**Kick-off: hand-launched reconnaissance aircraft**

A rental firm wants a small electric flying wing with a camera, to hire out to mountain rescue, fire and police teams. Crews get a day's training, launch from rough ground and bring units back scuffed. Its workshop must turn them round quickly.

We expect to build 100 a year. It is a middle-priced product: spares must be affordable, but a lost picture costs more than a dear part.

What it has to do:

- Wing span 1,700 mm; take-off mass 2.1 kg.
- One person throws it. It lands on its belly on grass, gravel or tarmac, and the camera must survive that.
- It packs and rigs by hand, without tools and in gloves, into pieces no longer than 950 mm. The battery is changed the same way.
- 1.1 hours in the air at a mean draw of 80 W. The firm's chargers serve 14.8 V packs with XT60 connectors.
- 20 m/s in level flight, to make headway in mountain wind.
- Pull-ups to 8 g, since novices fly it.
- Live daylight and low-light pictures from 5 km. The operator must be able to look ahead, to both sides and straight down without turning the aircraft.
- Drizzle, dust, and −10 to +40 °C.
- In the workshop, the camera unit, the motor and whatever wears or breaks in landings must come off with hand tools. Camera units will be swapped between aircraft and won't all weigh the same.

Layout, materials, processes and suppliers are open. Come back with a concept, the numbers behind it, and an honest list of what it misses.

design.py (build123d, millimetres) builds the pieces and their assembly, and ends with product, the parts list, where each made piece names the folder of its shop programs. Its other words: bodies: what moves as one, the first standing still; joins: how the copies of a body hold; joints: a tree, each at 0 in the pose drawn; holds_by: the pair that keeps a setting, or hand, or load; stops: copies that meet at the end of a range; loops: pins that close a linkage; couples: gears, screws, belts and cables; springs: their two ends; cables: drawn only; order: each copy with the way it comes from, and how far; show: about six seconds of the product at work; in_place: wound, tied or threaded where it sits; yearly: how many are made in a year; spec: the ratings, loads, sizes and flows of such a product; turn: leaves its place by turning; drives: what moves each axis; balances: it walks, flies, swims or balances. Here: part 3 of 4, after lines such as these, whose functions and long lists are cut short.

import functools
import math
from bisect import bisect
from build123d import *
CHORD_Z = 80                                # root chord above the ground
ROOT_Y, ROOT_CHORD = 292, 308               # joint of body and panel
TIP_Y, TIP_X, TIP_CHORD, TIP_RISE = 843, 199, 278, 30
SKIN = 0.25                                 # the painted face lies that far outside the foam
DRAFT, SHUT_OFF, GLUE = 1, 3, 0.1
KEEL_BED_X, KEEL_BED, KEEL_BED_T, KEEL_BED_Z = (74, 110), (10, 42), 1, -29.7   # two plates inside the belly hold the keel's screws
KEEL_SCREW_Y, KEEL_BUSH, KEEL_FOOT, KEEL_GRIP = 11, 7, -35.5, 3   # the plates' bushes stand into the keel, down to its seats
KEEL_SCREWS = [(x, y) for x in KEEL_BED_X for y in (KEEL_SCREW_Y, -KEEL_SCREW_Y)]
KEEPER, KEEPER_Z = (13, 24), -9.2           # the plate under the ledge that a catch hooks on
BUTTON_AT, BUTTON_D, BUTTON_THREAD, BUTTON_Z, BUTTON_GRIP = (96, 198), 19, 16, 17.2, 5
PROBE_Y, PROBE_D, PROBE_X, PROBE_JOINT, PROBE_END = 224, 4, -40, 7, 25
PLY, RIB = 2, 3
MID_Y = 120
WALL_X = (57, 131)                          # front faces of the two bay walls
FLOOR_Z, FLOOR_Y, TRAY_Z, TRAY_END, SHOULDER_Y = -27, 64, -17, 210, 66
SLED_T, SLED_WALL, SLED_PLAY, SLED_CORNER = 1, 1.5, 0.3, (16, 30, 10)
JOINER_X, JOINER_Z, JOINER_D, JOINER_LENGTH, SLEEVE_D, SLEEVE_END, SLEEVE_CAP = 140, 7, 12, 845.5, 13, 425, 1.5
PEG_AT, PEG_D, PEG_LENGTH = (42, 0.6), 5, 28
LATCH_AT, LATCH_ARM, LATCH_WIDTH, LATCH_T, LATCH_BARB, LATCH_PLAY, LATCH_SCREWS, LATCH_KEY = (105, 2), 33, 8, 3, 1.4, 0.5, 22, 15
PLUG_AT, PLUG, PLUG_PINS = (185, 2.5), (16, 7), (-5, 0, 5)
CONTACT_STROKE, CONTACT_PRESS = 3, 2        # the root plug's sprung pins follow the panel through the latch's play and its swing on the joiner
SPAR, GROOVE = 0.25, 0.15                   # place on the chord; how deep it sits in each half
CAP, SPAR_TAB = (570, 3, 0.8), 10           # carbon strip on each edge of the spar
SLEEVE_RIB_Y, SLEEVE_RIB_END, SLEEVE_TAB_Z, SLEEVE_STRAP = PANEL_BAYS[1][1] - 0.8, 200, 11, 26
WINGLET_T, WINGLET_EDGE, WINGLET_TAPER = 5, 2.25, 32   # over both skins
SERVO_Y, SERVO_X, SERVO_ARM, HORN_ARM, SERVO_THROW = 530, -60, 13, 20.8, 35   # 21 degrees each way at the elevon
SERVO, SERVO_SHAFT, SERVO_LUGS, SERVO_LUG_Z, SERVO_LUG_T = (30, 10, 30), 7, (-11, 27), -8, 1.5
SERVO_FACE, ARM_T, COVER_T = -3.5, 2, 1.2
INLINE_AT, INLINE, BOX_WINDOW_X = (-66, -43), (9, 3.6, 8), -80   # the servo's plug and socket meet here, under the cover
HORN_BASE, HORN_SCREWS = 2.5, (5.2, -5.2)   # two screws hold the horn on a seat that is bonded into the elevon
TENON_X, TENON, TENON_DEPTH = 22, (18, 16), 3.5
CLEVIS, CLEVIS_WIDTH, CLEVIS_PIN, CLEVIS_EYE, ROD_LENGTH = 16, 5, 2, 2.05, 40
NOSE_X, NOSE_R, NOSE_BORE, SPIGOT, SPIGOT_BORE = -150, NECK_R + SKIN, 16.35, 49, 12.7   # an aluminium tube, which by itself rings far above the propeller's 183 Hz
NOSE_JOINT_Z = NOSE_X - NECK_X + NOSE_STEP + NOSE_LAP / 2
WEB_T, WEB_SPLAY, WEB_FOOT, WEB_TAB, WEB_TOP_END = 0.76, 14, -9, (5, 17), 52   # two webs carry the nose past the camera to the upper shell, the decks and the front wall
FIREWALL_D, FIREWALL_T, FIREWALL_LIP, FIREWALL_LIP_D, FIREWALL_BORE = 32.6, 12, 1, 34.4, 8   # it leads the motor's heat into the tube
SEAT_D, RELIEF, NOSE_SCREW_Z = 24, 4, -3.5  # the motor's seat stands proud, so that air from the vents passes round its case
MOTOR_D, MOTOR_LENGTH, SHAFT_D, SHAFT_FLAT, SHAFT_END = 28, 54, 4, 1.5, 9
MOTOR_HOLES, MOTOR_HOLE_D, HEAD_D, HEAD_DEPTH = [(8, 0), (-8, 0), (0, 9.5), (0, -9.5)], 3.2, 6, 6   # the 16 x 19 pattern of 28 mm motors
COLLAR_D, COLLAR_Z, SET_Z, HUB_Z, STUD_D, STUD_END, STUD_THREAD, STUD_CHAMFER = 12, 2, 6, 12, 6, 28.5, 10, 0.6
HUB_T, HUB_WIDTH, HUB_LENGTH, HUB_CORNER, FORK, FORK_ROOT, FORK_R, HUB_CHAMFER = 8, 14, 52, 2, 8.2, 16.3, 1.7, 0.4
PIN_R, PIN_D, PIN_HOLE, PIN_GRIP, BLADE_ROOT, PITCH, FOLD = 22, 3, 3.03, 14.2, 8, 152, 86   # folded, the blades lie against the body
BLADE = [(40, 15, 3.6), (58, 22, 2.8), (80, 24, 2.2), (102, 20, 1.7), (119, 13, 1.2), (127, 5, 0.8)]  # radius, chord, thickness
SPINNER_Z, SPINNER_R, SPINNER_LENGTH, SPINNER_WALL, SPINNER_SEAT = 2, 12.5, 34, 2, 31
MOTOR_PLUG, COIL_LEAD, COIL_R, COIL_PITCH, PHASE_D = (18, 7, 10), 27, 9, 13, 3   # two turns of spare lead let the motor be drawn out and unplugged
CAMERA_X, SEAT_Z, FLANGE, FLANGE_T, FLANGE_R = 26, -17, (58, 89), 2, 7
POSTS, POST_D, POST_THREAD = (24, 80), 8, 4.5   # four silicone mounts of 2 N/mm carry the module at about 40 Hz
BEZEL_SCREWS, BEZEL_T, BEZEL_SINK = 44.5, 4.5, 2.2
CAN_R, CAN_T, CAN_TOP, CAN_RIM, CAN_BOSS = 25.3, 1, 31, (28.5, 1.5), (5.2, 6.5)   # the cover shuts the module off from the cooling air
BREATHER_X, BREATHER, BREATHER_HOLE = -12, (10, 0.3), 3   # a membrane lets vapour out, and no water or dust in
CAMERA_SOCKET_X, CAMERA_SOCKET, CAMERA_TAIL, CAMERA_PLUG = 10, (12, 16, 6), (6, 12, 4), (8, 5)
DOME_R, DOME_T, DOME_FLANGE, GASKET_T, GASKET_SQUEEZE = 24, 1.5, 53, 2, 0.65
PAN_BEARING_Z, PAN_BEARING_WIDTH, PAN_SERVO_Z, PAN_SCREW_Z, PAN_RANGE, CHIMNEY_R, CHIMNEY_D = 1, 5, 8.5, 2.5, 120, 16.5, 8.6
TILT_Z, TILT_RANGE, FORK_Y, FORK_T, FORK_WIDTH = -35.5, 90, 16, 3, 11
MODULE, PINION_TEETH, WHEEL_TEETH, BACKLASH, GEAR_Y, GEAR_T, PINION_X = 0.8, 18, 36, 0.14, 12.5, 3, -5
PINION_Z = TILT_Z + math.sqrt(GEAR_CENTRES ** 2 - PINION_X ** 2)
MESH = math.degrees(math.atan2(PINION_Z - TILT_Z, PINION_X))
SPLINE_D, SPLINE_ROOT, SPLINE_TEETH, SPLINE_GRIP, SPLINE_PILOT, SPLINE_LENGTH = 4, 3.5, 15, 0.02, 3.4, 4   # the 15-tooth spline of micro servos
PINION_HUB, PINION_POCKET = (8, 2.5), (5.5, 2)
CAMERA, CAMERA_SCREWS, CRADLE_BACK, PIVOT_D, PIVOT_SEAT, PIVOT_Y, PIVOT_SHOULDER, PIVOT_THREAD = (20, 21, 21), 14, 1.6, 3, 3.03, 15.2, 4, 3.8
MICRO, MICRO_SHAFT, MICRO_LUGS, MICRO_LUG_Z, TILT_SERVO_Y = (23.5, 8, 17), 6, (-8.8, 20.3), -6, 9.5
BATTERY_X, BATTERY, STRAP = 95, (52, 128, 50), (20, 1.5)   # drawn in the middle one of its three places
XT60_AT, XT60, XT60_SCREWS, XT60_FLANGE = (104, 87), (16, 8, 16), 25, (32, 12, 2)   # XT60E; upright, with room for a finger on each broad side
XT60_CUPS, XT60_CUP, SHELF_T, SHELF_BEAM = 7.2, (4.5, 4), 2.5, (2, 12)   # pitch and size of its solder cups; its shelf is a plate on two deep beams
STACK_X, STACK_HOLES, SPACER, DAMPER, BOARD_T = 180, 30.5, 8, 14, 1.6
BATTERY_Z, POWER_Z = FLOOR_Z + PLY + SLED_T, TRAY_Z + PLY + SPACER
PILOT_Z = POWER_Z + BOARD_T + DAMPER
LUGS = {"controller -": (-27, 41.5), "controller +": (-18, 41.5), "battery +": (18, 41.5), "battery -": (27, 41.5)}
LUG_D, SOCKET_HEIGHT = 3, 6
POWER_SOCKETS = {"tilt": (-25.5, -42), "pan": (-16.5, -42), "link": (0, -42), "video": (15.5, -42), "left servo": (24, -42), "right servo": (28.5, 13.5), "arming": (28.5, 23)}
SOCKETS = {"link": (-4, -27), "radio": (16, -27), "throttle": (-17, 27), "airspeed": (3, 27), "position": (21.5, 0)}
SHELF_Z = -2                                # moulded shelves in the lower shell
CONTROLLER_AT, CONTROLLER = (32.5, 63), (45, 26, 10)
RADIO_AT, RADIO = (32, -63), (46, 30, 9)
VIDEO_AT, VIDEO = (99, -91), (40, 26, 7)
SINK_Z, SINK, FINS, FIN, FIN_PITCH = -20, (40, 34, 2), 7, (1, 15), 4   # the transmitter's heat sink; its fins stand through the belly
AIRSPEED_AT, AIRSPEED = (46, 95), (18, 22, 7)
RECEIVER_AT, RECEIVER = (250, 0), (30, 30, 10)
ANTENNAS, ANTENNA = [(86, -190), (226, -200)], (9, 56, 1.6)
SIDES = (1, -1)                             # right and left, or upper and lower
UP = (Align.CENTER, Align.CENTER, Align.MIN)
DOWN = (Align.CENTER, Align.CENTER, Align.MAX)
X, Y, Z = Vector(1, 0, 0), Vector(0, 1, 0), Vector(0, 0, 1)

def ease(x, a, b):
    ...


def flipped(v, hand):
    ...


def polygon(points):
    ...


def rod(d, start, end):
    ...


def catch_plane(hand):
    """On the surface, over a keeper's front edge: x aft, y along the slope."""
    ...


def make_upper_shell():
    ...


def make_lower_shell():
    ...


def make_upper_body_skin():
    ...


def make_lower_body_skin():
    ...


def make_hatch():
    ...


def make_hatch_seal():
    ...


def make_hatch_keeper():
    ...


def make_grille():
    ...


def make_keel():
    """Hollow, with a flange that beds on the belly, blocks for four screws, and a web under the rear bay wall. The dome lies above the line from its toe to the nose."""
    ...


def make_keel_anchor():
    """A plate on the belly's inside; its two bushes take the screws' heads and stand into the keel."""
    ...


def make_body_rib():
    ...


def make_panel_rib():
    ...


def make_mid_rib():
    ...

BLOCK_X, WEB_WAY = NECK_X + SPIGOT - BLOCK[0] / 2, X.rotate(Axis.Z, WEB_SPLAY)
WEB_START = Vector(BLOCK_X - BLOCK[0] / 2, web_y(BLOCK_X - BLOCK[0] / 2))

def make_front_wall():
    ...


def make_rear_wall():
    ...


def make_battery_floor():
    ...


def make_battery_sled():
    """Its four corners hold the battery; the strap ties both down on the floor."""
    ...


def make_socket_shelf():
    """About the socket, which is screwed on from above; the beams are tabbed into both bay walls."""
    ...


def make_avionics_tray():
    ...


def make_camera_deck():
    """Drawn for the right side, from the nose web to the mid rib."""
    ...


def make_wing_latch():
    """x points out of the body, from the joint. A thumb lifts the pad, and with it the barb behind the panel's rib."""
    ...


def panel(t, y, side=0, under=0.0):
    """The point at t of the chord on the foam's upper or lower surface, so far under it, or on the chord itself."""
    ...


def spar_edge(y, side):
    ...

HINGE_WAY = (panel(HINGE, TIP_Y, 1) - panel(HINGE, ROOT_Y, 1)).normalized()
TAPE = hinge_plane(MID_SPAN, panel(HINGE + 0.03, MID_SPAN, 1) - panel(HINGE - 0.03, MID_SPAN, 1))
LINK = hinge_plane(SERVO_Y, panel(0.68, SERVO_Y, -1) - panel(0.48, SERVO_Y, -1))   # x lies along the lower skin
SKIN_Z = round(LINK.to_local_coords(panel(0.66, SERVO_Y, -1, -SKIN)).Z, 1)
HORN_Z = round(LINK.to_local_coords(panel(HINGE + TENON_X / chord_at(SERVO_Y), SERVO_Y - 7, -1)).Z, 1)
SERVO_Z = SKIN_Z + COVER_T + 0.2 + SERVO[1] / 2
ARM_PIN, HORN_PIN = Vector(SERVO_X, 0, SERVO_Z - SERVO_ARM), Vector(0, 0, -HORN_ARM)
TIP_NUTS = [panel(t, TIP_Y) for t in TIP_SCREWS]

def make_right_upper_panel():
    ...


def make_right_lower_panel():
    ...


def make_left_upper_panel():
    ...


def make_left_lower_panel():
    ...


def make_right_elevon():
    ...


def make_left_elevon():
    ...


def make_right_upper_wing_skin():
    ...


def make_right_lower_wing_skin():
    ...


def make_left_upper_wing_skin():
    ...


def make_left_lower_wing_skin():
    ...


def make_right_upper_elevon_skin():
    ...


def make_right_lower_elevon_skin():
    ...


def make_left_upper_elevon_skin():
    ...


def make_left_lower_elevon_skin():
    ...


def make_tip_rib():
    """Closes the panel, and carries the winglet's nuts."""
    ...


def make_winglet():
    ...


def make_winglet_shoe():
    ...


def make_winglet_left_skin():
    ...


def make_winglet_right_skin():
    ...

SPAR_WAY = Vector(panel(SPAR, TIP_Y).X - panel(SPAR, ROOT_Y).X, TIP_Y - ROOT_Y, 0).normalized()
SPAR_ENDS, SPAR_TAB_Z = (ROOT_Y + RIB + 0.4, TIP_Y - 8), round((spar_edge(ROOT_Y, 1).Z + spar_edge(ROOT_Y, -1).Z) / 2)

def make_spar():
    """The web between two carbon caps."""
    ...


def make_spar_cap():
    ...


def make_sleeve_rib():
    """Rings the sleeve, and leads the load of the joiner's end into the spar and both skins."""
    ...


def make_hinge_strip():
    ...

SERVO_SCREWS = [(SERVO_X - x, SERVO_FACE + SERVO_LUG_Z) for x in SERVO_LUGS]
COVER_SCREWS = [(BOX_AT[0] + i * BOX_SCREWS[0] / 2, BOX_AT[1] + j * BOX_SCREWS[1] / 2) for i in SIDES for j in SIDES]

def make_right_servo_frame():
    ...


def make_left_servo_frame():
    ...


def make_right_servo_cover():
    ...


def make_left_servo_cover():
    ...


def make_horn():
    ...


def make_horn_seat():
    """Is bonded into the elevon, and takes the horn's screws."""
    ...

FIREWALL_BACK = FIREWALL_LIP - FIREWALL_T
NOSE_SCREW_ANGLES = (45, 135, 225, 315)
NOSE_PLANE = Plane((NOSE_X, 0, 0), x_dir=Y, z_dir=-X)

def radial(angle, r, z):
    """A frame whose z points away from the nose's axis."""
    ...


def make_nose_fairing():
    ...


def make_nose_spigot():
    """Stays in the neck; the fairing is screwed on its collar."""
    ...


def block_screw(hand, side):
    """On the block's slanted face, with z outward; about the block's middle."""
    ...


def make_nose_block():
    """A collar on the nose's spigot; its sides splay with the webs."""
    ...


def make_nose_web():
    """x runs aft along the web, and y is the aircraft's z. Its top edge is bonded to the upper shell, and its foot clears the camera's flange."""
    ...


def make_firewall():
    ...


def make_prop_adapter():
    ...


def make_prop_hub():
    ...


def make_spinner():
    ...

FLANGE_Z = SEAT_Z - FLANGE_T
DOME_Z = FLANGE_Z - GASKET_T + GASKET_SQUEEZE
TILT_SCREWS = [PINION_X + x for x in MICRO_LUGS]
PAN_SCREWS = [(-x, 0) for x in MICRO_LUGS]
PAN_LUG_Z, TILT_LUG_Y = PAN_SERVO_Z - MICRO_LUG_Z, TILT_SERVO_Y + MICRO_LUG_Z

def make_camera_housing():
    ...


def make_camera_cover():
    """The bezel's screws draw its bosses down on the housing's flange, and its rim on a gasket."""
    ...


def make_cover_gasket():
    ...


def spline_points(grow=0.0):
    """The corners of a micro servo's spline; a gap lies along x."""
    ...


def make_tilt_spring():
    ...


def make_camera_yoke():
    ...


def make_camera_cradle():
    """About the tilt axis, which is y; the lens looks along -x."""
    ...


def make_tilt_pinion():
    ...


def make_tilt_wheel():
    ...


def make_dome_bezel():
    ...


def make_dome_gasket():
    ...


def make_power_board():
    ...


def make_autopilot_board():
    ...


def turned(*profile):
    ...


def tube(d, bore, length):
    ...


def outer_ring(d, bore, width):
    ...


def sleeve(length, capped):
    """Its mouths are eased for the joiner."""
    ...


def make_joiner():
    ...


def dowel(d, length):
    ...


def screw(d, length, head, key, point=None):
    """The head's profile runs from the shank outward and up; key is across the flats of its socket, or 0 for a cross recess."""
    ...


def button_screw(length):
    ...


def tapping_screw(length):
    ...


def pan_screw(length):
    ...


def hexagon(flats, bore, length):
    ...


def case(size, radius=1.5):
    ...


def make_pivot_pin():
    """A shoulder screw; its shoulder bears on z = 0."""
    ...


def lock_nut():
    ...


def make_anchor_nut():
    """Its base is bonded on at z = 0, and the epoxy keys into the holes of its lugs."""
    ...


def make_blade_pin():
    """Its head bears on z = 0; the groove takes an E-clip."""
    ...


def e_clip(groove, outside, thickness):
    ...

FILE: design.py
def make_motor_stator():
    """A glider's outrunner in a case that stands still; its face is z = 0. Air goes in at the slots, and the rotor's fan blows it out at the back."""
    r, stack = MOTOR_D / 2, 8 - MOTOR_LENGTH
    with BuildPart() as stator:
        add(turned((2.02, 0), (r, 0), (r, -MOTOR_LENGTH), (0, -MOTOR_LENGTH), (0, 1.5 - MOTOR_LENGTH), (r - 0.7, 1.5 - MOTOR_LENGTH), (r - 0.7, -6), (11, -6), (11, stack), (2.02, stack)))
        with Locations(*MOTOR_HOLES):
            Hole(1.5, 5)
        with Locations((0, 0, -7)), PolarLocations(r, 8, 22.5):
            Box(5.6, 7, 8, mode=Mode.SUBTRACT)
        with BuildSketch(Plane.XY.offset(-MOTOR_LENGTH)):
            with PolarLocations(0, 2, 90):
                SlotArc(Edge.make_circle(9.5, start_angle=-35, end_angle=35), 6)
            with GridLocations(MOTOR_PLUG[0] / 3, 0, 3, 1):  # contact sockets
                Circle(1.75)
        extrude(amount=1.5, mode=Mode.SUBTRACT)
    return stator.part


def make_motor_plug():
    """Its face bears on z = 0."""
    with BuildPart() as plug:
        with BuildSketch():
            SlotOverall(*MOTOR_PLUG[:2])
        extrude(amount=-MOTOR_PLUG[2])
        with GridLocations(MOTOR_PLUG[0] / 3, 0, 3, 1):
            Cylinder(1.76, 3, align=UP)
    return plug.part


def make_motor_rotor():
    end, back, floor = SHAFT_END - FIREWALL_BACK, 4 - MOTOR_LENGTH, 7.9 - MOTOR_LENGTH
    with BuildPart() as rotor:
        add(turned((0, back), (12.9, back), (12.9, -8), (11.4, -8), (11.4, floor), (SHAFT_D / 2, floor), (SHAFT_D / 2, end - 0.4), (SHAFT_D / 2 - 0.4, end), (0, end)))
        with Locations((0, SHAFT_FLAT, SET_Z - FIREWALL_BACK)):
            Box(SHAFT_D, 1, 3.4, align=(Align.CENTER, Align.MIN, Align.CENTER), mode=Mode.SUBTRACT)
    return rotor.part


def make_blade():
    """About its pin, which is y. Its heel meets the floor of the hub's fork when it is open."""
    with BuildPart() as blade:
        with BuildSketch(Plane.YZ.offset(7)):
            Ellipse(BLADE_ROOT / 2 - 0.2, BLADE_ROOT / 2 - 1)
        for radius, chord, thick in BLADE:
            with BuildSketch(Plane.YZ.offset(radius - PIN_R)):
                Ellipse(chord / 2, thick / 2, rotation=math.degrees(math.atan(PITCH / (2 * math.pi * radius))))
        loft()
        with BuildSketch(Plane.XZ):
            Circle(BLADE_ROOT / 2)
            Polygon((0, -BLADE_ROOT / 2), (8, -3.2), (8, 3.2), (0, BLADE_ROOT / 2), align=None)
        extrude(amount=BLADE_ROOT / 2, both=True)
        Box(PIN_R - FORK_ROOT - 0.02, 4.4, BLADE_ROOT / 2, align=(Align.MAX, Align.CENTER, Align.MIN))
        with Locations(Plane.XZ):
            Hole(PIN_D / 2 + 0.03)
    return blade.part


def make_servo_case():
    with BuildPart() as servo:
        with Locations((-SERVO_SHAFT, 0, 0)):
            Box(*SERVO, align=(Align.MIN, Align.CENTER, Align.MAX))
        with BuildSketch(Plane.XZ):
            with Locations((sum(SERVO_LUGS) / 2, SERVO_LUG_Z)):
                SlotCenterToCenter(SERVO_LUGS[1] - SERVO_LUGS[0], 5.5)
            with Locations(*[(x, SERVO_LUG_Z) for x in SERVO_LUGS]):
                Circle(1.2, mode=Mode.SUBTRACT)
        extrude(amount=SERVO_LUG_T / 2, both=True)
        Hole(2.53, 8)
    return servo.part


def make_servo_arm():
    top = ARM_T / 2 - SERVO_FACE
    with BuildPart() as arm:
        add(turned((0, -7.95), (2.5, -7.95), (2.5, 0.05), (3.2, 0.05), (3.2, top), (0, top)))
        with BuildSketch(Plane.XY.offset(top)):
            Polygon((0, -3), (SERVO_ARM, -2.5), (SERVO_ARM, 2.5), (0, 3), align=None)
            with Locations((SERVO_ARM, 0)):
                Circle(2.5)
                Circle(CLEVIS_EYE / 2, mode=Mode.SUBTRACT)
        extrude(amount=-ARM_T)
    return arm.part


def make_clevis():
    with BuildPart() as clevis:
        with BuildSketch(Plane.XZ):
            Circle(2)
            Rectangle(CLEVIS - 7, 4, align=(Align.MIN, Align.CENTER))
            Circle(CLEVIS_EYE / 2, mode=Mode.SUBTRACT)
        extrude(amount=CLEVIS_WIDTH / 2, both=True)
        Box(14, ARM_T + 0.2, 4, mode=Mode.SUBTRACT)
        add(rod(3.8, (CLEVIS - 7, 0, 0), (CLEVIS, 0, 0)))
        with Locations(Plane.YZ.offset(CLEVIS)):
            Hole(1, 8)
    return clevis.part


def make_clevis_pin():
    """Its head bears on z = 0; the groove takes an E-clip."""
    r, grip = CLEVIS_PIN / 2, CLEVIS_WIDTH + 0.1
    return turned((0, -0.6), (1.6, -0.6), (1.6, 0), (r, 0), (r, grip), (0.75, grip), (0.75, grip + 0.45), (r, grip + 0.45), (r, grip + 1), (r - 0.2, grip + 1.2), (0, grip + 1.2))


def servo_connector(plug):
    """The three-pole connector of servos, on edge; the halves meet at x = 0."""
    tongue = (5, INLINE[1] - 1.2, INLINE[2] - 1.2)
    with BuildPart() as half:
        Box(*INLINE, align=(Align.MIN if plug else Align.MAX, Align.CENTER, Align.CENTER))
        Box(tongue[0], *(size - (0 if plug else 0.02) for size in tongue[1:]), align=(Align.MAX, Align.CENTER, Align.CENTER), mode=Mode.ADD if plug else Mode.SUBTRACT)
    return half.part


def make_micro_servo_case():
    with BuildPart() as servo:
        with Locations((-MICRO_SHAFT, 0, 0)):
            Box(*MICRO, align=(Align.MIN, Align.CENTER, Align.MAX))
        with BuildSketch(Plane.XY.offset(MICRO_LUG_Z)):
            with Locations((sum(MICRO_LUGS) / 2, 0)):
                SlotCenterToCenter(MICRO_LUGS[1] - MICRO_LUGS[0], 5)
            with Locations(*[(x, 0) for x in MICRO_LUGS]):
                Circle(1.2, mode=Mode.SUBTRACT)
        extrude(amount=-1)
        Hole(SPLINE_D / 2 + 0.03, 7)
    return servo.part


def make_micro_servo_shaft():
    with BuildPart() as shaft:
        with Locations((0, 0, 0.3)):
            Cylinder(SPLINE_D / 2, 7.25, align=DOWN)
        extrude(polygon(spline_points()), amount=SPLINE_LENGTH)
        with Locations((0, 0, SPLINE_LENGTH)):
            Hole(1, 5)
    return shaft.part


def make_camera():
    with BuildPart() as camera:
        Box(*CAMERA)
        add(rod(14, (-CAMERA[0] / 2, 0, 0), (-CAMERA[0] / 2 - 7, 0, 0)))
        with Locations(Plane.YZ.offset(CAMERA[0] / 2)), GridLocations(CAMERA_SCREWS, 0, 2, 1):
            Hole(1, 5)
    return camera.part


def make_dome():
    """Its flange's top is z = 0."""
    centre = TILT_Z - DOME_Z
    with BuildPart() as dome:
        with BuildSketch(Plane.XZ):
            with BuildLine():
                Polyline((DOME_R - DOME_T, centre), (DOME_R - DOME_T, 0), (DOME_FLANGE / 2, 0), (DOME_FLANGE / 2, -DOME_T), (DOME_R, -DOME_T), (DOME_R, centre))
                CenterArc((0, centre), DOME_R, 0, -90)
                CenterArc((0, centre), DOME_R - DOME_T, 0, -90)
                Line((0, centre - DOME_R), (0, centre - DOME_R + DOME_T))
            make_face()
        revolve(axis=Axis.Z)
    return dome.part


def make_camera_post():
    length, r = -PLY - SEAT_Z, POST_D / 2
    return turned((0, POST_THREAD), (1.5, POST_THREAD), (1.5, 0), (r, 0), (r, length), (1.5, length), (1.5, length - POST_THREAD), (0, length - POST_THREAD))


def camera_connector(plug):
    """The halves meet at x = 0, and the socket's tail passes through the cover."""
    tongue = [size - (2 if plug else 2.02) for size in CAMERA_SOCKET[1:]]
    with BuildPart() as half:
        if plug:
            Box(CAMERA_PLUG[0], CAMERA_SOCKET[1], CAMERA_SOCKET[2] - 1, align=(Align.MIN, Align.CENTER, Align.CENTER))
        else:
            Box(*CAMERA_SOCKET, align=(Align.MAX, Align.CENTER, Align.CENTER))
            with Locations((-CAMERA_SOCKET[0] / 2, 0, -CAMERA_SOCKET[2] / 2)):
                Box(*CAMERA_TAIL, align=DOWN)
        Box(CAMERA_PLUG[1], *tongue, align=(Align.MAX, Align.CENTER, Align.CENTER), mode=Mode.ADD if plug else Mode.SUBTRACT)
    return half.part


def make_battery():
    with BuildPart() as battery:
        with BuildSketch(Plane.XZ), Locations((0, BATTERY[2] / 2)):
            RectangleRounded(BATTERY[0], BATTERY[2], 3)
        extrude(amount=BATTERY[1] / 2, both=True)
    return battery.part


def make_battery_strap():
    """It runs the length of the battery and under the floor."""
    height = BATTERY[2] + SLED_T + PLY
    with BuildPart() as strap:
        with BuildSketch(Plane.YZ), Locations((0, BATTERY[2] - height / 2)):
            RectangleRounded(BATTERY[1] + 2 * STRAP[1], height + 2 * STRAP[1], STRAP[1] + 0.1)
            RectangleRounded(BATTERY[1], height, 0.1, mode=Mode.SUBTRACT)
        extrude(amount=STRAP[0] / 2, both=True)
    return strap.part


def xt60_section(grow):
    """The XT60's keyed outline, inside its shroud."""
    w, h = XT60[0] / 2 - 0.8 + grow, XT60[1] / 2 - 0.8 + grow
    return polygon([(-w, -h), (w - 2, -h), (w, 2 - h), (w, h - 2), (w - 2, h), (-w, h)])


def make_battery_socket():
    """Its flange lies on z = 0, the top of the shelf, and the plug comes from above."""
    top = XT60_FLANGE[2]
    with BuildPart() as socket:
        Box(*XT60_FLANGE, align=UP)
        with Locations((0, 0, top)):
            Box(*XT60, align=DOWN)
            with GridLocations(XT60_SCREWS, 0, 2, 1):
                Hole(1.3, top)
        with Locations((0, 0, top - XT60[2])), GridLocations(XT60_CUPS, 0, 2, 1):
            Cylinder(XT60_CUP[0] / 2, XT60_CUP[1], align=DOWN)
        extrude(xt60_section(-0.02).translate((0, 0, -5)), amount=7, mode=Mode.SUBTRACT)
    return socket.part


def make_battery_plug():
    with BuildPart() as plug:
        extrude(xt60_section(0).translate((0, 0, -5)), amount=7)
        with Locations((0, 0, 2)):
            Box(*XT60[:2], 9, align=UP)
    return plug.part


def root_connector(sprung):
    """x points away from the joint, into the rib that holds it. Sprung pins, drawn pressed in, meet flat pads, and may be 1.5 off."""
    face = CONTACT_STROKE - CONTACT_PRESS if sprung else 0.3
    with BuildPart() as part:
        with Locations((face, 0, 0)):
            Box(10 - face, *PLUG, align=(Align.MIN, Align.CENTER, Align.CENTER))
        with Locations((RIB, 0, 0)):
            Box(1.5, PLUG[0] + 4, PLUG[1], align=(Align.MIN, Align.CENTER, Align.CENTER))
        add([rod(1.5 if sprung else 4.4, (0, y, 0), (face, y, 0)) for y in PLUG_PINS])
    return part.part


def make_button():
    r, thread = BUTTON_D / 2, BUTTON_THREAD / 2
    return turned((0, -17), (6, -17), (6, -11), (thread, -11), (thread, 0), (r, 0), (r, 1.2), (r - 1, 2), (6.5, 2), (6.5, 1.4), (6, 1.4), (6, 2.4), (0, 2.8))


def make_probe():
    """A pitot-static tube along x; its spigot plugs into the socket."""
    with BuildPart() as probe:
        add(rod(PROBE_D, X * PROBE_X, X * PROBE_JOINT))
        chamfer(probe.edges().sort_by(Axis.X)[0], 1)
        add(rod(PROBE_D - 1, X * PROBE_JOINT, X * PROBE_END))
        chamfer(probe.edges().sort_by(Axis.X)[-1], 0.4)
        add(rod(1.2, X * PROBE_X, X * (PROBE_X + 12)), mode=Mode.SUBTRACT)
    return probe.part


def make_probe_socket():
    """With a barb for each pressure."""
    with BuildPart() as socket:
        add(rod(PROBE_D, X * PROBE_JOINT, X * PROBE_END))
        with Locations((PROBE_END, 0, 0)):
            Box(5, 9, PROBE_D, align=(Align.MIN, Align.CENTER, Align.CENTER))
        add([rod(2, (PROBE_END + 5, y, 0), (PROBE_END + 9, y, 0)) for y in (-2.5, 2.5)])
        add(rod(PROBE_D - 1.02, X * PROBE_JOINT, X * (PROBE_END + 0.5)), mode=Mode.SUBTRACT)
    return socket.part


def make_receiver():
    with BuildPart() as receiver:
        add(case((*RECEIVER[:2], RECEIVER[2] - 4)))
        Box(25, 25, RECEIVER[2], align=UP)  # patch antenna
    return receiver.part


def make_heat_sink():
    with BuildPart() as sink:
        Box(*SINK, align=UP)
        with GridLocations(0, FIN_PITCH, 1, FINS):
            Box(SINK[0], *FIN, align=DOWN)
    return sink.part


def make_damper():
    return turned((0, -5), (1.5, -5), (1.5, 0), (3, 0), (3, 2), (2.6, DAMPER / 2), (3, DAMPER - 2), (3, DAMPER), (1.5, DAMPER), (1.5, DAMPER - 5.5), (0, DAMPER - 5.5))


# ---------------------------------------------------------------- places
AIR = Pos(0, 0, CHORD_Z)
NOSE = AIR * NOSE_PLANE.location
GIMBAL = AIR * Pos(CAMERA_X, 0, 0)
STACK = AIR * Pos(STACK_X, 0, 0)
FLIP = Rot(180, 0, 0)


def placed(hand, origin, x=(1, 0, 0), z=(0, 0, 1), frame=Plane.XY):
    """A place on the right side, or its mirror image on the left."""
    way = lambda v: flipped(frame.from_local_coords(v) - frame.origin, hand)
    return AIR * Plane(flipped(frame.from_local_coords(origin), hand), x_dir=way(x), z_dir=way(z)).location


def rib_at(y):
    """A rib that lies between y - its thickness and y."""
    return AIR * Plane.XZ.offset(-y).location


def grid(size, z):
    return [Pos(i * size[0] / 2, j * size[1] / 2, z) for i in SIDES for j in SIDES]


ROD_WAY = (HORN_PIN - ARM_PIN).normalized()
ROD_UP = ROD_WAY.cross(Vector(0, 1, 0))
TILT = GIMBAL * Pos(0, 0, TILT_Z)
PAN_SERVO = GIMBAL * Plane((0, 0, PAN_SERVO_Z), x_dir=(-1, 0, 0), z_dir=(0, 0, -1)).location
TILT_SERVO = GIMBAL * Plane((PINION_X, TILT_SERVO_Y, PINION_Z), x_dir=(1, 0, 0), z_dir=(0, 1, 0)).location
ALONG_Y = {hand: Rot(-90 * hand, 0, 0) for hand in SIDES}   # z toward that side
PINION = GIMBAL * Pos(PINION_X, GEAR_Y, PINION_Z) * Rot(0, 180 / PINION_TEETH - MESH, 0) * ALONG_Y[1]
XT60_PLACE = AIR * Pos(*XT60_AT, 0) * Rot(0, 0, 90)
CAP_WAYS = {side: (spar_edge(TIP_Y, side) - spar_edge(ROOT_Y, side)).normalized() for side in SIDES}
BATTERY_PLACE = AIR * Pos(BATTERY_X, 0, BATTERY_Z)
CAMERA_JOINT = Vector(CAMERA_X + CAMERA_SOCKET_X + CAMERA_SOCKET[0] / 2, 0, CAN_TOP + CAMERA_SOCKET[2] / 2)
WINGLET_PLACES = [rib_at(h * (TIP_Y + PLY + WINGLET_T / 2)) for h in SIDES]

if __name__ == "__main__":
    m3x6, m3x10, short, long = button_screw(6), button_screw(10), tapping_screw(6.5), tapping_screw(9.5)
    sunk, sunk_m3, m2x6 = screw(2.5, 6, [(1.25, -1.55), (2.8, 0)], 1.5), screw(3, 10, [(1.5, -1.86), (3.36, 0)], 2), pan_screw(6)
    body_rib, panel_rib, mid_rib, latch, spar, strip, horn = make_body_rib(), make_panel_rib(), make_mid_rib(), make_wing_latch(), make_spar(), make_hinge_strip(), make_horn()
    servo, arm, clevis, blade, damper = make_servo_case(), make_servo_arm(), make_clevis(), make_blade(), make_damper()
    micro, micro_shaft, sleeve_rib, deck, web = make_micro_servo_case(), make_micro_servo_shaft(), make_sleeve_rib(), make_camera_deck(), make_nose_web()
    winglet, left_skin, right_skin, shoe, tip_rib = make_winglet(), make_winglet_left_skin(), make_winglet_right_skin(), make_winglet_shoe(), make_tip_rib()
    blade_pins = [NOSE * Rot(0, 0, a) * Pos(PIN_R, -PIN_GRIP / 2, HUB_Z + HUB_T / 2) * ALONG_Y[1] for a in (0, 180)]
    clevis_pins = [placed(h, at - Y * CLEVIS_WIDTH / 2, Z, Y, LINK) for h in SIDES for at in (ARM_PIN, HORN_PIN)]
    assembly = Compound(children=[
        AIR * make_lower_shell(),  # Lower shell-1
        AIR * make_upper_shell(),  # Upper shell-1
        AIR * make_lower_body_skin(),  # Lower body skin-1
        AIR * make_upper_body_skin(),  # Upper body skin-1
        AIR * make_hatch(),  # Hatch-1
        AIR * make_hatch_seal(),  # Hatch seal-1

        *[AIR * catch_plane(h).location * Pos(KEEPER[0] / 2, 0, KEEPER_Z - PLY - GLUE / 2) * make_hatch_keeper() for h in SIDES],  # Hatch keeper
        AIR * make_grille(),  # Vent grille-1
        AIR * make_keel(),  # Keel-1
        *[AIR * Pos(x, 0, KEEL_BED_Z) * make_keel_anchor() for x in KEEL_BED_X],  # Keel anchor
        *[rib_at(y) * body_rib for y in (ROOT_Y, RIB - ROOT_Y)],  # Body rib
        *[rib_at(y) * mid_rib for y in (MID_Y + PLY, -MID_Y)],  # Mid rib
        AIR * Plane.YZ.offset(WALL_X[0]).location * make_front_wall(),  # Front bay wall-1
        AIR * Plane.YZ.offset(WALL_X[1]).location * make_rear_wall(),  # Rear bay wall-1
        AIR * Pos((sum(WALL_X) + PLY) / 2, 0, FLOOR_Z) * make_battery_floor(),  # Battery floor-1
        AIR * Pos(*XT60_AT, 0) * make_socket_shelf(),  # Socket shelf-1
        STACK * Pos(0, 0, TRAY_Z) * make_avionics_tray(),  # Avionics tray-1
        *[AIR * at * deck for at in (Pos(0, 0, -PLY), FLIP)],  # Camera deck
        AIR * Pos(JOINER_X, -ROOT_Y, JOINER_Z) * ALONG_Y[1] * sleeve(2 * ROOT_Y, False),  # Centre sleeve-1
        AIR * Pos(JOINER_X, -JOINER_LENGTH / 2, JOINER_Z) * ALONG_Y[1] * make_joiner(),  # Joiner-1
        *[placed(h, (LATCH_AT[0], ROOT_Y, LATCH_AT[1]), (0, 1, 0)) * latch for h in SIDES],  # Wing latch
        *[placed(h, (LATCH_AT[0] + i * LATCH_SCREWS / 2, ROOT_Y, LATCH_AT[1]), z=(0, 1, 0)) * long for h in SIDES for i in SIDES],  # Long screw
        *[placed(h, (PLUG_AT[0], ROOT_Y, PLUG_AT[1]), (0, -1, 0)) * root_connector(False) for h in SIDES],  # Root socket
        AIR * make_right_upper_panel(),  # Right upper wing panel-1
        AIR * make_right_lower_panel(),  # Right lower wing panel-1
        AIR * make_left_upper_panel(),  # Left upper wing panel-1
        AIR * make_left_lower_panel(),  # Left lower wing panel-1
        AIR * make_right_elevon(),  # Right elevon-1
        AIR * make_left_elevon(),  # Left elevon-1
        AIR * make_right_upper_wing_skin(),  # Right upper wing skin-1
        AIR * make_right_lower_wing_skin(),  # Right lower wing skin-1
        AIR * make_left_upper_wing_skin(),  # Left upper wing skin-1
        AIR * make_left_lower_wing_skin(),  # Left lower wing skin-1
        AIR * make_right_upper_elevon_skin(),  # Right upper elevon skin-1
        AIR * make_right_lower_elevon_skin(),  # Right lower elevon skin-1
        AIR * make_left_upper_elevon_skin(),  # Left upper elevon skin-1
        AIR * make_left_lower_elevon_skin(),  # Left lower elevon skin-1
        WINGLET_PLACES[0] * winglet,  # Right winglet-1
        WINGLET_PLACES[1] * winglet,  # Left winglet-1
        *[at * left_skin for at in WINGLET_PLACES],  # Winglet left skin
        *[at * right_skin for at in WINGLET_PLACES],  # Winglet right skin
        *[at * shoe for at in WINGLET_PLACES],  # Winglet shoe
        *[rib_at(y) * tip_rib for y in (TIP_Y + PLY, -TIP_Y)],  # Tip rib
        *[placed(h, p, z=(0, -1, 0)) * make_anchor_nut() for h in SIDES for p in TIP_NUTS],  # Winglet nut
        *[placed(h, p + Y * (PLY + WINGLET_T - SKIN), z=(0, 1, 0)) * sunk_m3 for h in SIDES for p in TIP_NUTS],  # Winglet screw
        *[rib_at(y) * panel_rib for y in (ROOT_Y + RIB, -ROOT_Y)],  # Panel rib
        *[AIR * Plane(flipped(panel(SPAR, ROOT_Y), h), flipped(SPAR_WAY, h), flipped(SPAR_WAY, h).cross(Vector(0, 0, 1))).location * spar for h in SIDES],  # Spar
        *[placed(h, spar_edge(SPAR_ENDS[0] + 0.4, s) - Z * s * (GLUE + CAP[2] / 2), way, way.cross(Z).cross(way)) * make_spar_cap() for h in SIDES for s, way in CAP_WAYS.items()],  # Spar cap
        *[placed(h, (JOINER_X, ROOT_Y, JOINER_Z), z=(0, 1, 0)) * sleeve(SLEEVE_END - ROOT_Y, True) for h in SIDES],  # Panel sleeve
        *[rib_at(y) * sleeve_rib for y in (SLEEVE_RIB_Y, RIB - SLEEVE_RIB_Y)],  # Sleeve rib
        *[placed(h, (PEG_AT[0], ROOT_Y - 10, PEG_AT[1]), z=(0, 1, 0)) * dowel(PEG_D, PEG_LENGTH) for h in SIDES],  # Locating peg
        *[placed(h, (PLUG_AT[0], ROOT_Y, PLUG_AT[1]), (0, 1, 0)) * root_connector(True) for h in SIDES],  # Root plug
        *[placed(h, (0, 0, 0), frame=TAPE) * strip for h in SIDES],  # Hinge strip
        placed(1, (0, 0, 0), frame=LINK) * make_right_servo_frame(),  # Right servo frame-1
        placed(-1, (0, 0, 0), frame=LINK) * make_left_servo_frame(),  # Left servo frame-1
        placed(1, (0, 0, 0), frame=LINK) * make_right_servo_cover(),  # Right servo cover-1
        placed(-1, (0, 0, 0), frame=LINK) * make_left_servo_cover(),  # Left servo cover-1
        *[placed(h, (SERVO_X, SERVO_FACE, SERVO_Z), (-1, 0, 0), (0, 1, 0), LINK) * servo for h in SIDES],  # Elevon servo
        *[placed(h, (SERVO_X, SERVO_FACE, SERVO_Z), (0, 0, -1), (0, 1, 0), LINK) * arm for h in SIDES],  # Servo arm
        *[placed(h, (*INLINE_AT, SERVO_Z), frame=LINK) * servo_connector(False) for h in SIDES],  # Servo socket
        *[placed(h, (*INLINE_AT, SERVO_Z), frame=LINK) * servo_connector(True) for h in SIDES],  # Servo plug
        *[placed(h, (*at, SERVO_Z - SERVO_LUG_T / 2), z=(0, 0, -1), frame=LINK) * short for h in SIDES for at in SERVO_SCREWS],  # Short screw
        *[placed(h, (*at, SKIN_Z), z=(0, 0, -1), frame=LINK) * short for h in SIDES for at in COVER_SCREWS],  # Short screw
        *[placed(h, (0, 0, 0), frame=LINK) * horn for h in SIDES],  # Elevon horn
        *[placed(h, (0, 0, 0), frame=LINK) * make_horn_seat() for h in SIDES],  # Horn seat
        *[placed(h, at, ROD_WAY * way, ROD_UP, LINK) * clevis for h in SIDES for at, way in ((ARM_PIN, 1), (HORN_PIN, -1))],  # Clevis
        *[at * make_clevis_pin() for at in clevis_pins],  # Clevis pin
        *[at * Pos(0, 0, CLEVIS_WIDTH + 0.1) * e_clip(1.5, 4, 0.4) for at in clevis_pins],  # Clevis pin clip
        *[placed(h, (ARM_PIN + HORN_PIN + ROD_WAY * ROD_LENGTH) / 2, ROD_UP, ROD_WAY, LINK) * turned((0, -ROD_LENGTH), (1, -ROD_LENGTH), (1, 0), (0, 0)) for h in SIDES],  # Pushrod
        *[placed(h, at + ROD_WAY * way * CLEVIS, ROD_UP, ROD_WAY * way, LINK) * hexagon(4, 2, 1.6) for h in SIDES for at, way in ((ARM_PIN, 1), (HORN_PIN, -1))],  # Lock nut
        NOSE * make_nose_fairing(),  # Nose fairing-1
        NOSE * make_nose_spigot(),  # Nose spigot-1
        AIR * Pos(BLOCK_X, 0, 0) * make_nose_block(),  # Nose block-1
        *[AIR * Plane(flipped(WEB_START, h), flipped(WEB_WAY, h), flipped(WEB_WAY, h).cross(Z)).location * web for h in SIDES],  # Nose web
        NOSE * make_firewall(),  # Firewall-1
        *[NOSE * radial(a, NOSE_R, NOSE_SCREW_Z) * m3x6 for a in NOSE_SCREW_ANGLES],  # Nose screw
        *[AIR * Pos(BLOCK_X, 0, 0) * block_screw(h, s).offset(WEB_T + GLUE / 2).location * m3x6 for h in SIDES for s in SIDES],  # Nose screw
        *[NOSE * radial(a, NOSE_R, NOSE_JOINT_Z) * m3x6 for a in NOSE_SCREW_ANGLES],  # Nose screw
        NOSE * Pos(0, 0, FIREWALL_BACK) * make_motor_stator(),  # Motor stator-1
        NOSE * Pos(0, 0, FIREWALL_BACK) * make_motor_rotor(),  # Motor rotor-1
        NOSE * Pos(0, 0, FIREWALL_BACK - MOTOR_LENGTH) * make_motor_plug(),  # Motor plug-1
        *[NOSE * Pos(*at, FIREWALL_LIP - HEAD_DEPTH) * m3x10 for at in MOTOR_HOLES],  # Motor screw
        NOSE * make_prop_adapter(),  # Propeller adapter-1
        NOSE * radial(90, SHAFT_FLAT + 4, SET_Z) * screw(3, 4, [(1.5, 0)], 1.5),  # Set screw-1
        NOSE * Pos(0, 0, HUB_Z) * make_prop_hub(),  # Propeller hub-1
        NOSE * Pos(0, 0, HUB_Z + HUB_T) * lock_nut(),  # Propeller nut-1
        *[NOSE * Rot(0, 0, a) * Pos(PIN_R, 0, HUB_Z + HUB_T / 2) * blade for a in (0, 180)],  # Propeller blade
        *[at * make_blade_pin() for at in blade_pins],  # Blade pin
        *[at * Pos(0, 0, PIN_GRIP) * Rot(0, 0, 90) * e_clip(2.3, 6, 0.6) for at in blade_pins],  # Blade pin clip
        NOSE * make_spinner(),  # Spinner-1
        NOSE * Pos(0, 0, SPINNER_SEAT) * sunk,  # Spinner screw-1
        *[GIMBAL * at * make_camera_post() for at in grid(POSTS, SEAT_Z)],  # Camera post
        *[GIMBAL * at * m3x6 for at in grid(POSTS, 0)],  # Frame screw
        *[GIMBAL * at * FLIP * m3x6 for at in grid(POSTS, FLANGE_Z)],  # Frame screw
        GIMBAL * make_camera_housing(),  # Camera housing-1
        GIMBAL * Pos(0, 0, PAN_BEARING_Z) * outer_ring(19, 13.3, PAN_BEARING_WIDTH),  # Pan bearing outer ring-1
        GIMBAL * Pos(0, 0, PAN_BEARING_Z) * tube(12.9, 10, PAN_BEARING_WIDTH),  # Pan bearing inner ring-1
        GIMBAL * make_camera_yoke(),  # Camera yoke-1
        *[at * micro for at in (PAN_SERVO, TILT_SERVO)],  # Camera servo
        *[at * micro_shaft for at in (PAN_SERVO, PINION * Pos(0, 0, TILT_SERVO_Y - GEAR_Y))],  # Camera servo shaft
        *[GIMBAL * Pos(*at, PAN_LUG_Z + 1) * short for at in PAN_SCREWS],  # Short screw
        *[GIMBAL * Pos(x, TILT_LUG_Y - 1, PINION_Z) * ALONG_Y[-1] * short for x in TILT_SCREWS],  # Short screw
        GIMBAL * Pos(0, 0, PAN_SCREW_Z) * FLIP * m2x6,  # Camera screw-1
        TILT * make_camera_cradle(),  # Camera cradle-1
        TILT * make_camera(),  # Camera-1
        *[TILT * Pos(CAMERA[0] / 2 + CRADLE_BACK, h * CAMERA_SCREWS / 2, 0) * Rot(0, 90, 0) * m2x6 for h in SIDES],  # Camera screw
        TILT * Pos(0, GEAR_Y, 0) * Rot(0, -MESH, 0) * ALONG_Y[1] * make_tilt_wheel(),  # Tilt wheel-1
        PINION * make_tilt_pinion(),  # Tilt pinion-1
        PINION * Pos(0, 0, GEAR_T - PINION_POCKET[1]) * tube(5, 2.2, 0.3),  # Pinion washer-1
        PINION * Pos(0, 0, GEAR_T - PINION_POCKET[1] + 0.3) * pan_screw(4),  # Pinion screw-1
        TILT * make_tilt_spring(),  # Tilt spring-1
        *[TILT * Pos(0, h * FORK_Y, 0) * ALONG_Y[h] * outer_ring(7, 4.6, FORK_T) for h in SIDES],  # Tilt bearing outer ring
        *[TILT * Pos(0, h * FORK_Y, 0) * ALONG_Y[h] * tube(4.3, 3, FORK_T) for h in SIDES],  # Tilt bearing inner ring
        *[TILT * Pos(0, h * PIVOT_Y, 0) * ALONG_Y[h] * make_pivot_pin() for h in SIDES],  # Pivot pin
        GIMBAL * Pos(0, 0, FLANGE_Z - GASKET_T) * make_dome_gasket(),  # Dome gasket-1
        GIMBAL * Pos(0, 0, DOME_Z) * make_dome(),  # Dome window-1
        GIMBAL * Pos(0, 0, FLANGE_Z) * make_dome_bezel(),  # Dome bezel-1
        *[GIMBAL * at * FLIP * long for at in grid((BEZEL_SCREWS, BEZEL_SCREWS), FLANGE_Z - BEZEL_T + BEZEL_SINK)],  # Long screw
        GIMBAL * Pos(0, 0, SEAT_Z) * make_cover_gasket(),  # Cover gasket-1
        GIMBAL * make_camera_cover(),  # Camera cover-1
        GIMBAL * Pos(BREATHER_X, 0, CAN_TOP) * turned((0, 0), (BREATHER[0] / 2, 0), (BREATHER[0] / 2, BREATHER[1]), (0, BREATHER[1])),  # Camera breather-1
        AIR * Pos(CAMERA_JOINT) * camera_connector(False),  # Camera socket-1
        AIR * Pos(CAMERA_JOINT) * camera_connector(True),  # Camera plug-1
        *[STACK * at * hexagon(5.5, 3, SPACER) for at in grid((STACK_HOLES, STACK_HOLES), TRAY_Z + PLY)],  # Board spacer
        *[STACK * at * FLIP * m3x6 for at in grid((STACK_HOLES, STACK_HOLES), TRAY_Z)],  # Frame screw
        STACK * Pos(0, 0, POWER_Z) * make_power_board(),  # Power board-1
        *[STACK * at * damper for at in grid((STACK_HOLES, STACK_HOLES), POWER_Z + BOARD_T)],  # Board damper
        STACK * Pos(0, 0, PILOT_Z) * make_autopilot_board(),  # Autopilot board-1
        *[STACK * at * m3x6 for at in grid((STACK_HOLES, STACK_HOLES), PILOT_Z + BOARD_T)],  # Frame screw
        BATTERY_PLACE * Pos(0, 0, -SLED_T) * make_battery_sled(),  # Battery sled-1
        BATTERY_PLACE * make_battery(),  # Battery-1
        BATTERY_PLACE * make_battery_strap(),  # Battery strap-1
        XT60_PLACE * make_battery_socket(),  # Battery socket-1
        *[XT60_PLACE * Pos(h * XT60_SCREWS / 2, 0, XT60_FLANGE[2]) * long for h in SIDES],  # Long screw
        *[AIR * Pos(x, y, KEEL_FOOT + KEEL_GRIP) * long for x, y in KEEL_SCREWS],  # Long screw
        *[placed(h, (TENON_X, y, HORN_Z - 1 - HORN_BASE), z=(0, 0, -1), frame=LINK) * short for h in SIDES for y in HORN_SCREWS],  # Short screw
        XT60_PLACE * make_battery_plug(),  # Battery plug-1
        AIR * Pos(*CONTROLLER_AT, 0) * case(CONTROLLER, 3),  # Motor controller-1
        AIR * Pos(*RADIO_AT, 0) * case(RADIO),  # Command radio-1
        AIR * Pos(*VIDEO_AT, SINK_Z) * make_heat_sink(),  # Heat sink-1
        AIR * Pos(*VIDEO_AT, SINK_Z + SINK[2]) * case(VIDEO),  # Video transmitter-1
        AIR * Pos(*AIRSPEED_AT, 0) * case(AIRSPEED),  # Airspeed sensor-1
        AIR * Pos(*RECEIVER_AT, SHELF_Z) * make_receiver(),  # Satellite receiver-1
        AIR * Pos(*ANTENNAS[0], SHELF_Z) * case(ANTENNA),  # Video antenna-1
        AIR * Pos(*ANTENNAS[1], SHELF_Z) * case(ANTENNA),  # Command antenna-1
        AIR * Pos(0, PROBE_Y, 0) * make_probe(),  # Airspeed probe-1
        AIR * Pos(0, PROBE_Y, 0) * make_probe_socket(),  # Probe socket-1
        AIR * Pos(*BUTTON_AT, BUTTON_Z) * make_button(),  # Arming button-1
        AIR * Pos(*BUTTON_AT, BUTTON_Z - BUTTON_GRIP - 2.5) * hexagon(19, BUTTON_THREAD, 2.5),  # Button nut-1
    ])


# ---------------------------------------------------------------- product
def air(*p):
    """A point of the airframe, in the product's frame."""
    p = Vector(*p)
    return [round(p.X, 3), round(p.Y, 3), round(p.Z + CHORD_Z, 3)]


def way(*v):
    return [round(c, 5) for c in Vector(*v).normalized()]


def copies(name, *numbers):
    return [f"{name}-{n}" for n in numbers]


def put(names, come_from, travel):
    return {"put": names if isinstance(names, list) else [names], "from": way(come_from), "travel": travel}


def made(name, material, finish, **more):
    return {name: {"folder": name.lower().replace(" ", "_"), "material": material, "finish": finish, **more}}


def thread(male, d, pitch, start, end):
    return {"male": male, "d": d, "pitch": pitch, "from": list(start), "to": list(end)}


def unit(name, grams, finish, material, *threads, **more):
    return {"bought": name, "grams": grams, "finish": finish, "material": material, **({"threads": list(threads)} if threads else {}), **more}


GREY, MOULDED, BLACK, NYLON, WOOD = "#c3c3bd paint", "#c3c3bd plastic", "black plastic", "#3a3a3c plastic", "birch"
HANDS = {1: "Right", -1: "Left"}
MOTOR = "brushless outrunner motor 28 x 54, 800 rpm/V, 350 W, sensorless, vented, with fan and contact sockets"
WING_SERVO = "digital wing servo 30 x 30 x 10, 6 V, 0.75 N m, metal gears 300:1, magnetic encoder"
MICRO_SERVO = "digital micro servo 23.5 x 8 x 17, 6 V, 0.2 N m, 270 degrees, with potentiometer"
BOARD_STACK = range(1, 5)
SKINS = ["Upper body skin", "Lower body skin", "Winglet left skin", "Winglet right skin", *(f"{hand} {side} {part} skin" for part in ("wing", "elevon") for hand in HANDS.values() for side in ("upper", "lower"))]
KEEPERS, DECKS, WEBS = (copies(name, 1, 2) for name in ("Hatch keeper", "Camera deck", "Nose web"))


def panel_copies(hand):
    """The names of one panel's copies."""
    n, side = (1 if hand > 0 else 2), HANDS[hand]
    names = {key: f"{side} {name}-1" for key, name in dict(upper="upper wing panel", lower="lower wing panel", elevon="elevon", winglet="winglet", frame="servo frame", cover="servo cover",
                                                             upper_skin="upper wing skin", lower_skin="lower wing skin", elevon_top="upper elevon skin", elevon_bottom="lower elevon skin").items()}
    names |= {key: f"{name}-{n}" for key, name in dict(rib="Panel rib", spar="Spar", sleeve="Panel sleeve", sleeve_rib="Sleeve rib", peg="Locating peg", plug="Root plug", strip="Hinge strip", servo="Elevon servo",
                                                     arm="Servo arm", horn="Elevon horn", horn_seat="Horn seat", rod="Pushrod", latch="Wing latch", socket="Root socket", body_rib="Body rib", mid_rib="Mid rib",
                                                     servo_socket="Servo socket", servo_plug="Servo plug", deck="Camera deck", web="Nose web", tip_rib="Tip rib", shoe="Winglet shoe",
                                                     left_skin="Winglet left skin", right_skin="Winglet right skin").items()}
    names |= {key: copies(name, 2 * n - 1, 2 * n) for key, name in dict(tip_nuts="Winglet nut", tip_screws="Winglet screw", clevises="Clevis", nuts="Lock nut", pins="Clevis pin", clips="Clevis pin clip", caps="Spar cap",
                                                                     latch_screws="Long screw").items()}
    return names | dict(servo_screws=copies("Short screw", 2 * n - 1, 2 * n), horn_screws=copies("Short screw", 2 * n + 15, 2 * n + 16), cover_screws=copies("Short screw", *range(4 * n + 1, 4 * n + 5)), side=side.lower())


def linkage(hand, p):
    return air(flipped(LINK.from_local_coords(p), hand))


def panel_joins(hand):
    c = panel_copies(hand)
    bonded = [("upper", "lower"), ("rib", "lower"), ("rib", "upper"), ("sleeve", "rib"), ("sleeve", "upper"), ("peg", "rib"), ("plug", "rib"),
              ("sleeve_rib", "sleeve"), ("sleeve_rib", "spar"), ("sleeve_rib", "lower"), ("sleeve_rib", "upper"),
              ("frame", "lower"), ("tip_rib", "upper"), ("tip_rib", "lower"), ("strip", "upper"), ("strip", "elevon"), ("horn_seat", "elevon"), ("socket", "body_rib"),
              ("spar", "rib"), ("servo_socket", "frame"), ("upper_skin", "upper"), ("lower_skin", "lower"), ("sleeve_rib", "lower_skin"),
              ("elevon_top", "elevon"), ("elevon_bottom", "elevon"), ("deck", "web"), ("deck", "mid_rib"),
              *((skin, core) for skin in ("left_skin", "right_skin") for core in ("winglet", "shoe")), ("shoe", "winglet")]
    return ([[c[a], c[b], "glue"] for a, b in bonded] + [[nut, c["tip_rib"], "glue"] for nut in c["tip_nuts"]]
            + [[cap, c[other], "glue"] for cap, half in zip(c["caps"], ("upper", "lower")) for other in ("spar", half)]
            + [[clip, pin, "snap"] for clip, pin in zip(c["clips"], c["pins"])]
            + [[c["servo_plug"], c["servo_socket"], "press"]]   # held by its sprung contacts and pulled by hand
            + [[c["latch"], c["rib"], "snap"], ["Centre sleeve-1", c["body_rib"], "glue"], ["Centre sleeve-1", c["mid_rib"], "glue"]]
            + [[c[rib], shell, "glue"] for rib in ("body_rib", "mid_rib") for shell in ("Lower shell-1", "Upper shell-1")]
            + [[c["mid_rib"], other, "glue"] for other in ("Front bay wall-1", "Rear bay wall-1")])


def panel_joints(hand):
    side, axis = panel_copies(hand)["side"], way(flipped(HINGE_WAY, hand) * hand)
    return [{"name": f"{side} servo", "type": "hinge", "on": "airframe", "moves": f"{side} servo arm", "at": linkage(hand, (SERVO_X, 0, SERVO_Z)), "axis": axis, "range": [-SERVO_THROW, SERVO_THROW]},
            {"name": f"{side} pushrod", "type": "hinge", "on": f"{side} servo arm", "moves": f"{side} pushrod", "at": linkage(hand, ARM_PIN), "axis": axis},
            {"name": f"{side} elevon", "type": "hinge", "on": "airframe", "moves": f"{side} elevon", "at": linkage(hand, (0, 0, 0)), "axis": axis, "flexes": panel_copies(hand)["strip"]}]


def panel_steps(hand):
    """The harness, from the root plug to the servo's socket, is laid into the open lower half."""
    c, out = panel_copies(hand), Y * hand
    down, along, aft, end = (flipped(v, hand) for v in (-LINK.z_dir, HINGE_WAY, LINK.x_dir, LINK.from_local_coords(ROD_WAY) - LINK.origin))
    return [{"group": f"{c['side']} rod", "steps": [{"put": [c["rod"]]}, *(put(k, end * w, 10) for pair in (c["nuts"], c["clevises"]) for k, w in zip(pair, (-1, 1)))]},
            {"group": f"{c['side']} elevon", "steps": [{"put": [c["elevon"]]}, put(c["elevon_bottom"], -Z, 10), put(c["horn_seat"], down, 10), put(c["horn"], down, 10), put(c["horn_screws"], down, 12)]},
            {"group": f"{c['side']} root", "steps": [
                {"put": [c["spar"]]}, put(c["caps"][0], Z, 5), put(c["caps"][1], -Z, 5), put(c["sleeve_rib"], X, 10), put(c["rib"], -flipped(SPAR_WAY, hand), 10),
                put(c["sleeve"], -out, 140), put([c["peg"], c["plug"]], out, 20)]},
            {"group": f"{c['side']} tip", "steps": [{"put": [c["tip_rib"]]}, put(c["tip_nuts"], -out, 5)]},
            {"group": f"{c['side']} winglet", "steps": [{"put": [c["winglet"]]}, put(c["shoe"], out, 10), put(c["left_skin"], -Y, 10), put(c["right_skin"], Y, 10)]},
            {"group": f"{c['side']} panel", "steps": [
                {"put": [c["lower"]]}, put(c["lower_skin"], -Z, 20), put(f"@{c['side']} root", Z, 40), put(c["frame"], down, 20), put(c["servo_socket"], down, 20), put(c["upper"], Z, 40),
                put([c["servo"], c["arm"]], down, 25), put(c["servo_screws"], down, 20), {"put": [c["servo_plug"]], "path": [[round(v, 2) for v in step] for step in (aft * 5.5, down * 20)]},
                put(c["cover"], down, 20), put(c["cover_screws"], down, 12), put(f"@{c['side']} elevon", X, 90), put(c["strip"], Z, 10), put([c["upper_skin"], c["elevon_top"]], Z, 30),
                put(f"@{c['side']} tip", out, 15), put(f"@{c['side']} rod", down, 20), put(c["pins"], -along, 8), put(c["clips"], down, 8),
                put(f"@{c['side']} winglet", out, 15), put(c["tip_screws"], out, 15)]}]


def socket(name, sockets=SOCKETS, z=PILOT_Z):
    """Where a lead leaves the plug that stands in a board's socket."""
    return Vector(STACK_X + sockets[name][0], sockets[name][1], z + BOARD_T + SOCKET_HEIGHT)


def power_socket(name):
    return socket(name, POWER_SOCKETS, POWER_Z)


def lug(name):
    return Vector(STACK_X + LUGS[name][0], LUGS[name][1], POWER_Z + BOARD_T)


def face(at, size, side, along=0.0, z=0.0):
    """A point on the face of a bought unit that looks toward side, so far along it."""
    side = Vector(side)
    return Vector(*at, z) + Vector(side.X * size[0], side.Y * size[1], size[2]) / 2 + Vector(abs(side.Y), abs(side.X)) * along


def cable(d, colour, start, leaves, through, end, arrives):
    """A point on a moving body comes after that body's name."""
    def point(p, *heading):
        body, p = p if isinstance(p, tuple) and isinstance(p[0], str) else ("airframe", p)
        return [body, air(p), *map(way, heading)]
    return {"d": d, "finish": f"{colour} rubber", "through": [point(start, leaves), *map(point, through), point(end, arrives)]}


def servo_lead(d, across, start, leaves, through, end, arrives):
    """Ground, supply and signal, side by side."""
    def beside(p, k):
        return (p[0], beside(p[1], k)) if isinstance(p, tuple) and isinstance(p[0], str) else Vector(p) + across * k * d
    return [cable(d, colour, beside(start, k), leaves, [beside(p, k) for p in through], beside(end, k), arrives) for k, colour in ((-1, "brown"), (0, "red"), (1, "orange"))]


def phase_lead(k, colour):
    """From the motor's plug round the inside of the neck, and through the right web's first window to the controller."""
    start, plug = 180 - 90 * k, Vector(NOSE_X - FIREWALL_BACK + MOTOR_LENGTH + MOTOR_PLUG[2], k * MOTOR_PLUG[0] / 3, 0)

    def coil(turn):
        aft = math.sqrt((COIL_PITCH * turn / 360 + COIL_LEAD) ** 2 - COIL_LEAD ** 2)
        r = abs(plug.Y) + (COIL_R - abs(plug.Y)) * ease(aft, 0, 1.5 * COIL_LEAD)
        return Vector(plug.X + aft, 0, r).rotate(Axis.X, -start - turn)
    return cable(PHASE_D, colour, plug, X, [*map(coil, range(30, 1081 - start, 30)), (-11.5 + 0.5 * k, 8.4 - 0.8 * k, 3.8 + 3.4 * k), (-4, 15, 6.5 + 3.6 * k), (-1.5, 24, 10.5 + 3.5 * k),
                                            (-1 + 1.8 * k, 37, 9 + 2.2 * k), (2 + 1.6 * k, 49 - 4 * k, 6)], face(CONTROLLER_AT, CONTROLLER, -X, -5.5 * k - 3), X + Y * 1.5)


def power_cables():
    """The battery's leads lie along its top, beside the strap. The harness runs under the socket's shelf and the joiner, with slack to lift the socket out."""
    (x, y), onto, top = XT60_AT, -Y - Z, BATTERY_Z + BATTERY[2]
    cup = lambda hand, z: (x, y + hand * XT60_CUPS / 2, z)
    under, lead = XT60_FLANGE[2] - XT60[2] - XT60_CUP[1], BATTERY_X + STRAP[0] / 2 + 3
    return [phase_lead(k, colour) for k, colour in ((-1, "yellow"), (0, "blue"), (1, "orange"))] + [
        cable(3.5, "red", (lead, -50, top), Y * 2 + Z, [(lead, 0, top + 6), (lead, 58, top + 3), (x + 2, 74, 25), (x + 0.4, 81.4, 19)], cup(-1, 11), -Z),
        cable(3.5, "black", (lead + 5, -50, top), Y * 2 + Z, [(lead + 5, 0, top + 6), (lead + 5, 58, top + 3.2), (x + 5.5, 79, 26), (x + 1.4, 88.4, 19.4)], cup(1, 11), -Z),
        cable(3.5, "red", cup(-1, under), X - Z, [(115, 83.4, -21.5), (132, 84, -16), (146, 90, -11), (165, 94, -5), (186, 80, -1), (196, 57, 0)], lug("battery +"), onto),
        cable(3.5, "black", cup(1, under), X - Z, [(115, 90, -21.3), (132, 89.5, -16), (146, 95.5, -11), (167, 99, -5.5), (192, 83, -3), (205, 58, -1)], lug("battery -"), onto),
        cable(3.5, "black", face(CONTROLLER_AT, CONTROLLER, X, 5, 0.5), X, [(65, 67.9, 4), (80, 67.8, -7), (96, 67.8, -15), (132, 68, -16), (146, 66, -9), (152.5, 54, -0.5)], lug("controller -"), onto),
        cable(3.5, "red", face(CONTROLLER_AT, CONTROLLER, X, 8.6, 0.5), X, [(65, 71.5, 4), (80, 71.5, -7), (96, 71.6, -15), (132, 72.5, -16), (151, 69, -9), (161, 55, -0.5)], lug("controller +"), onto)]
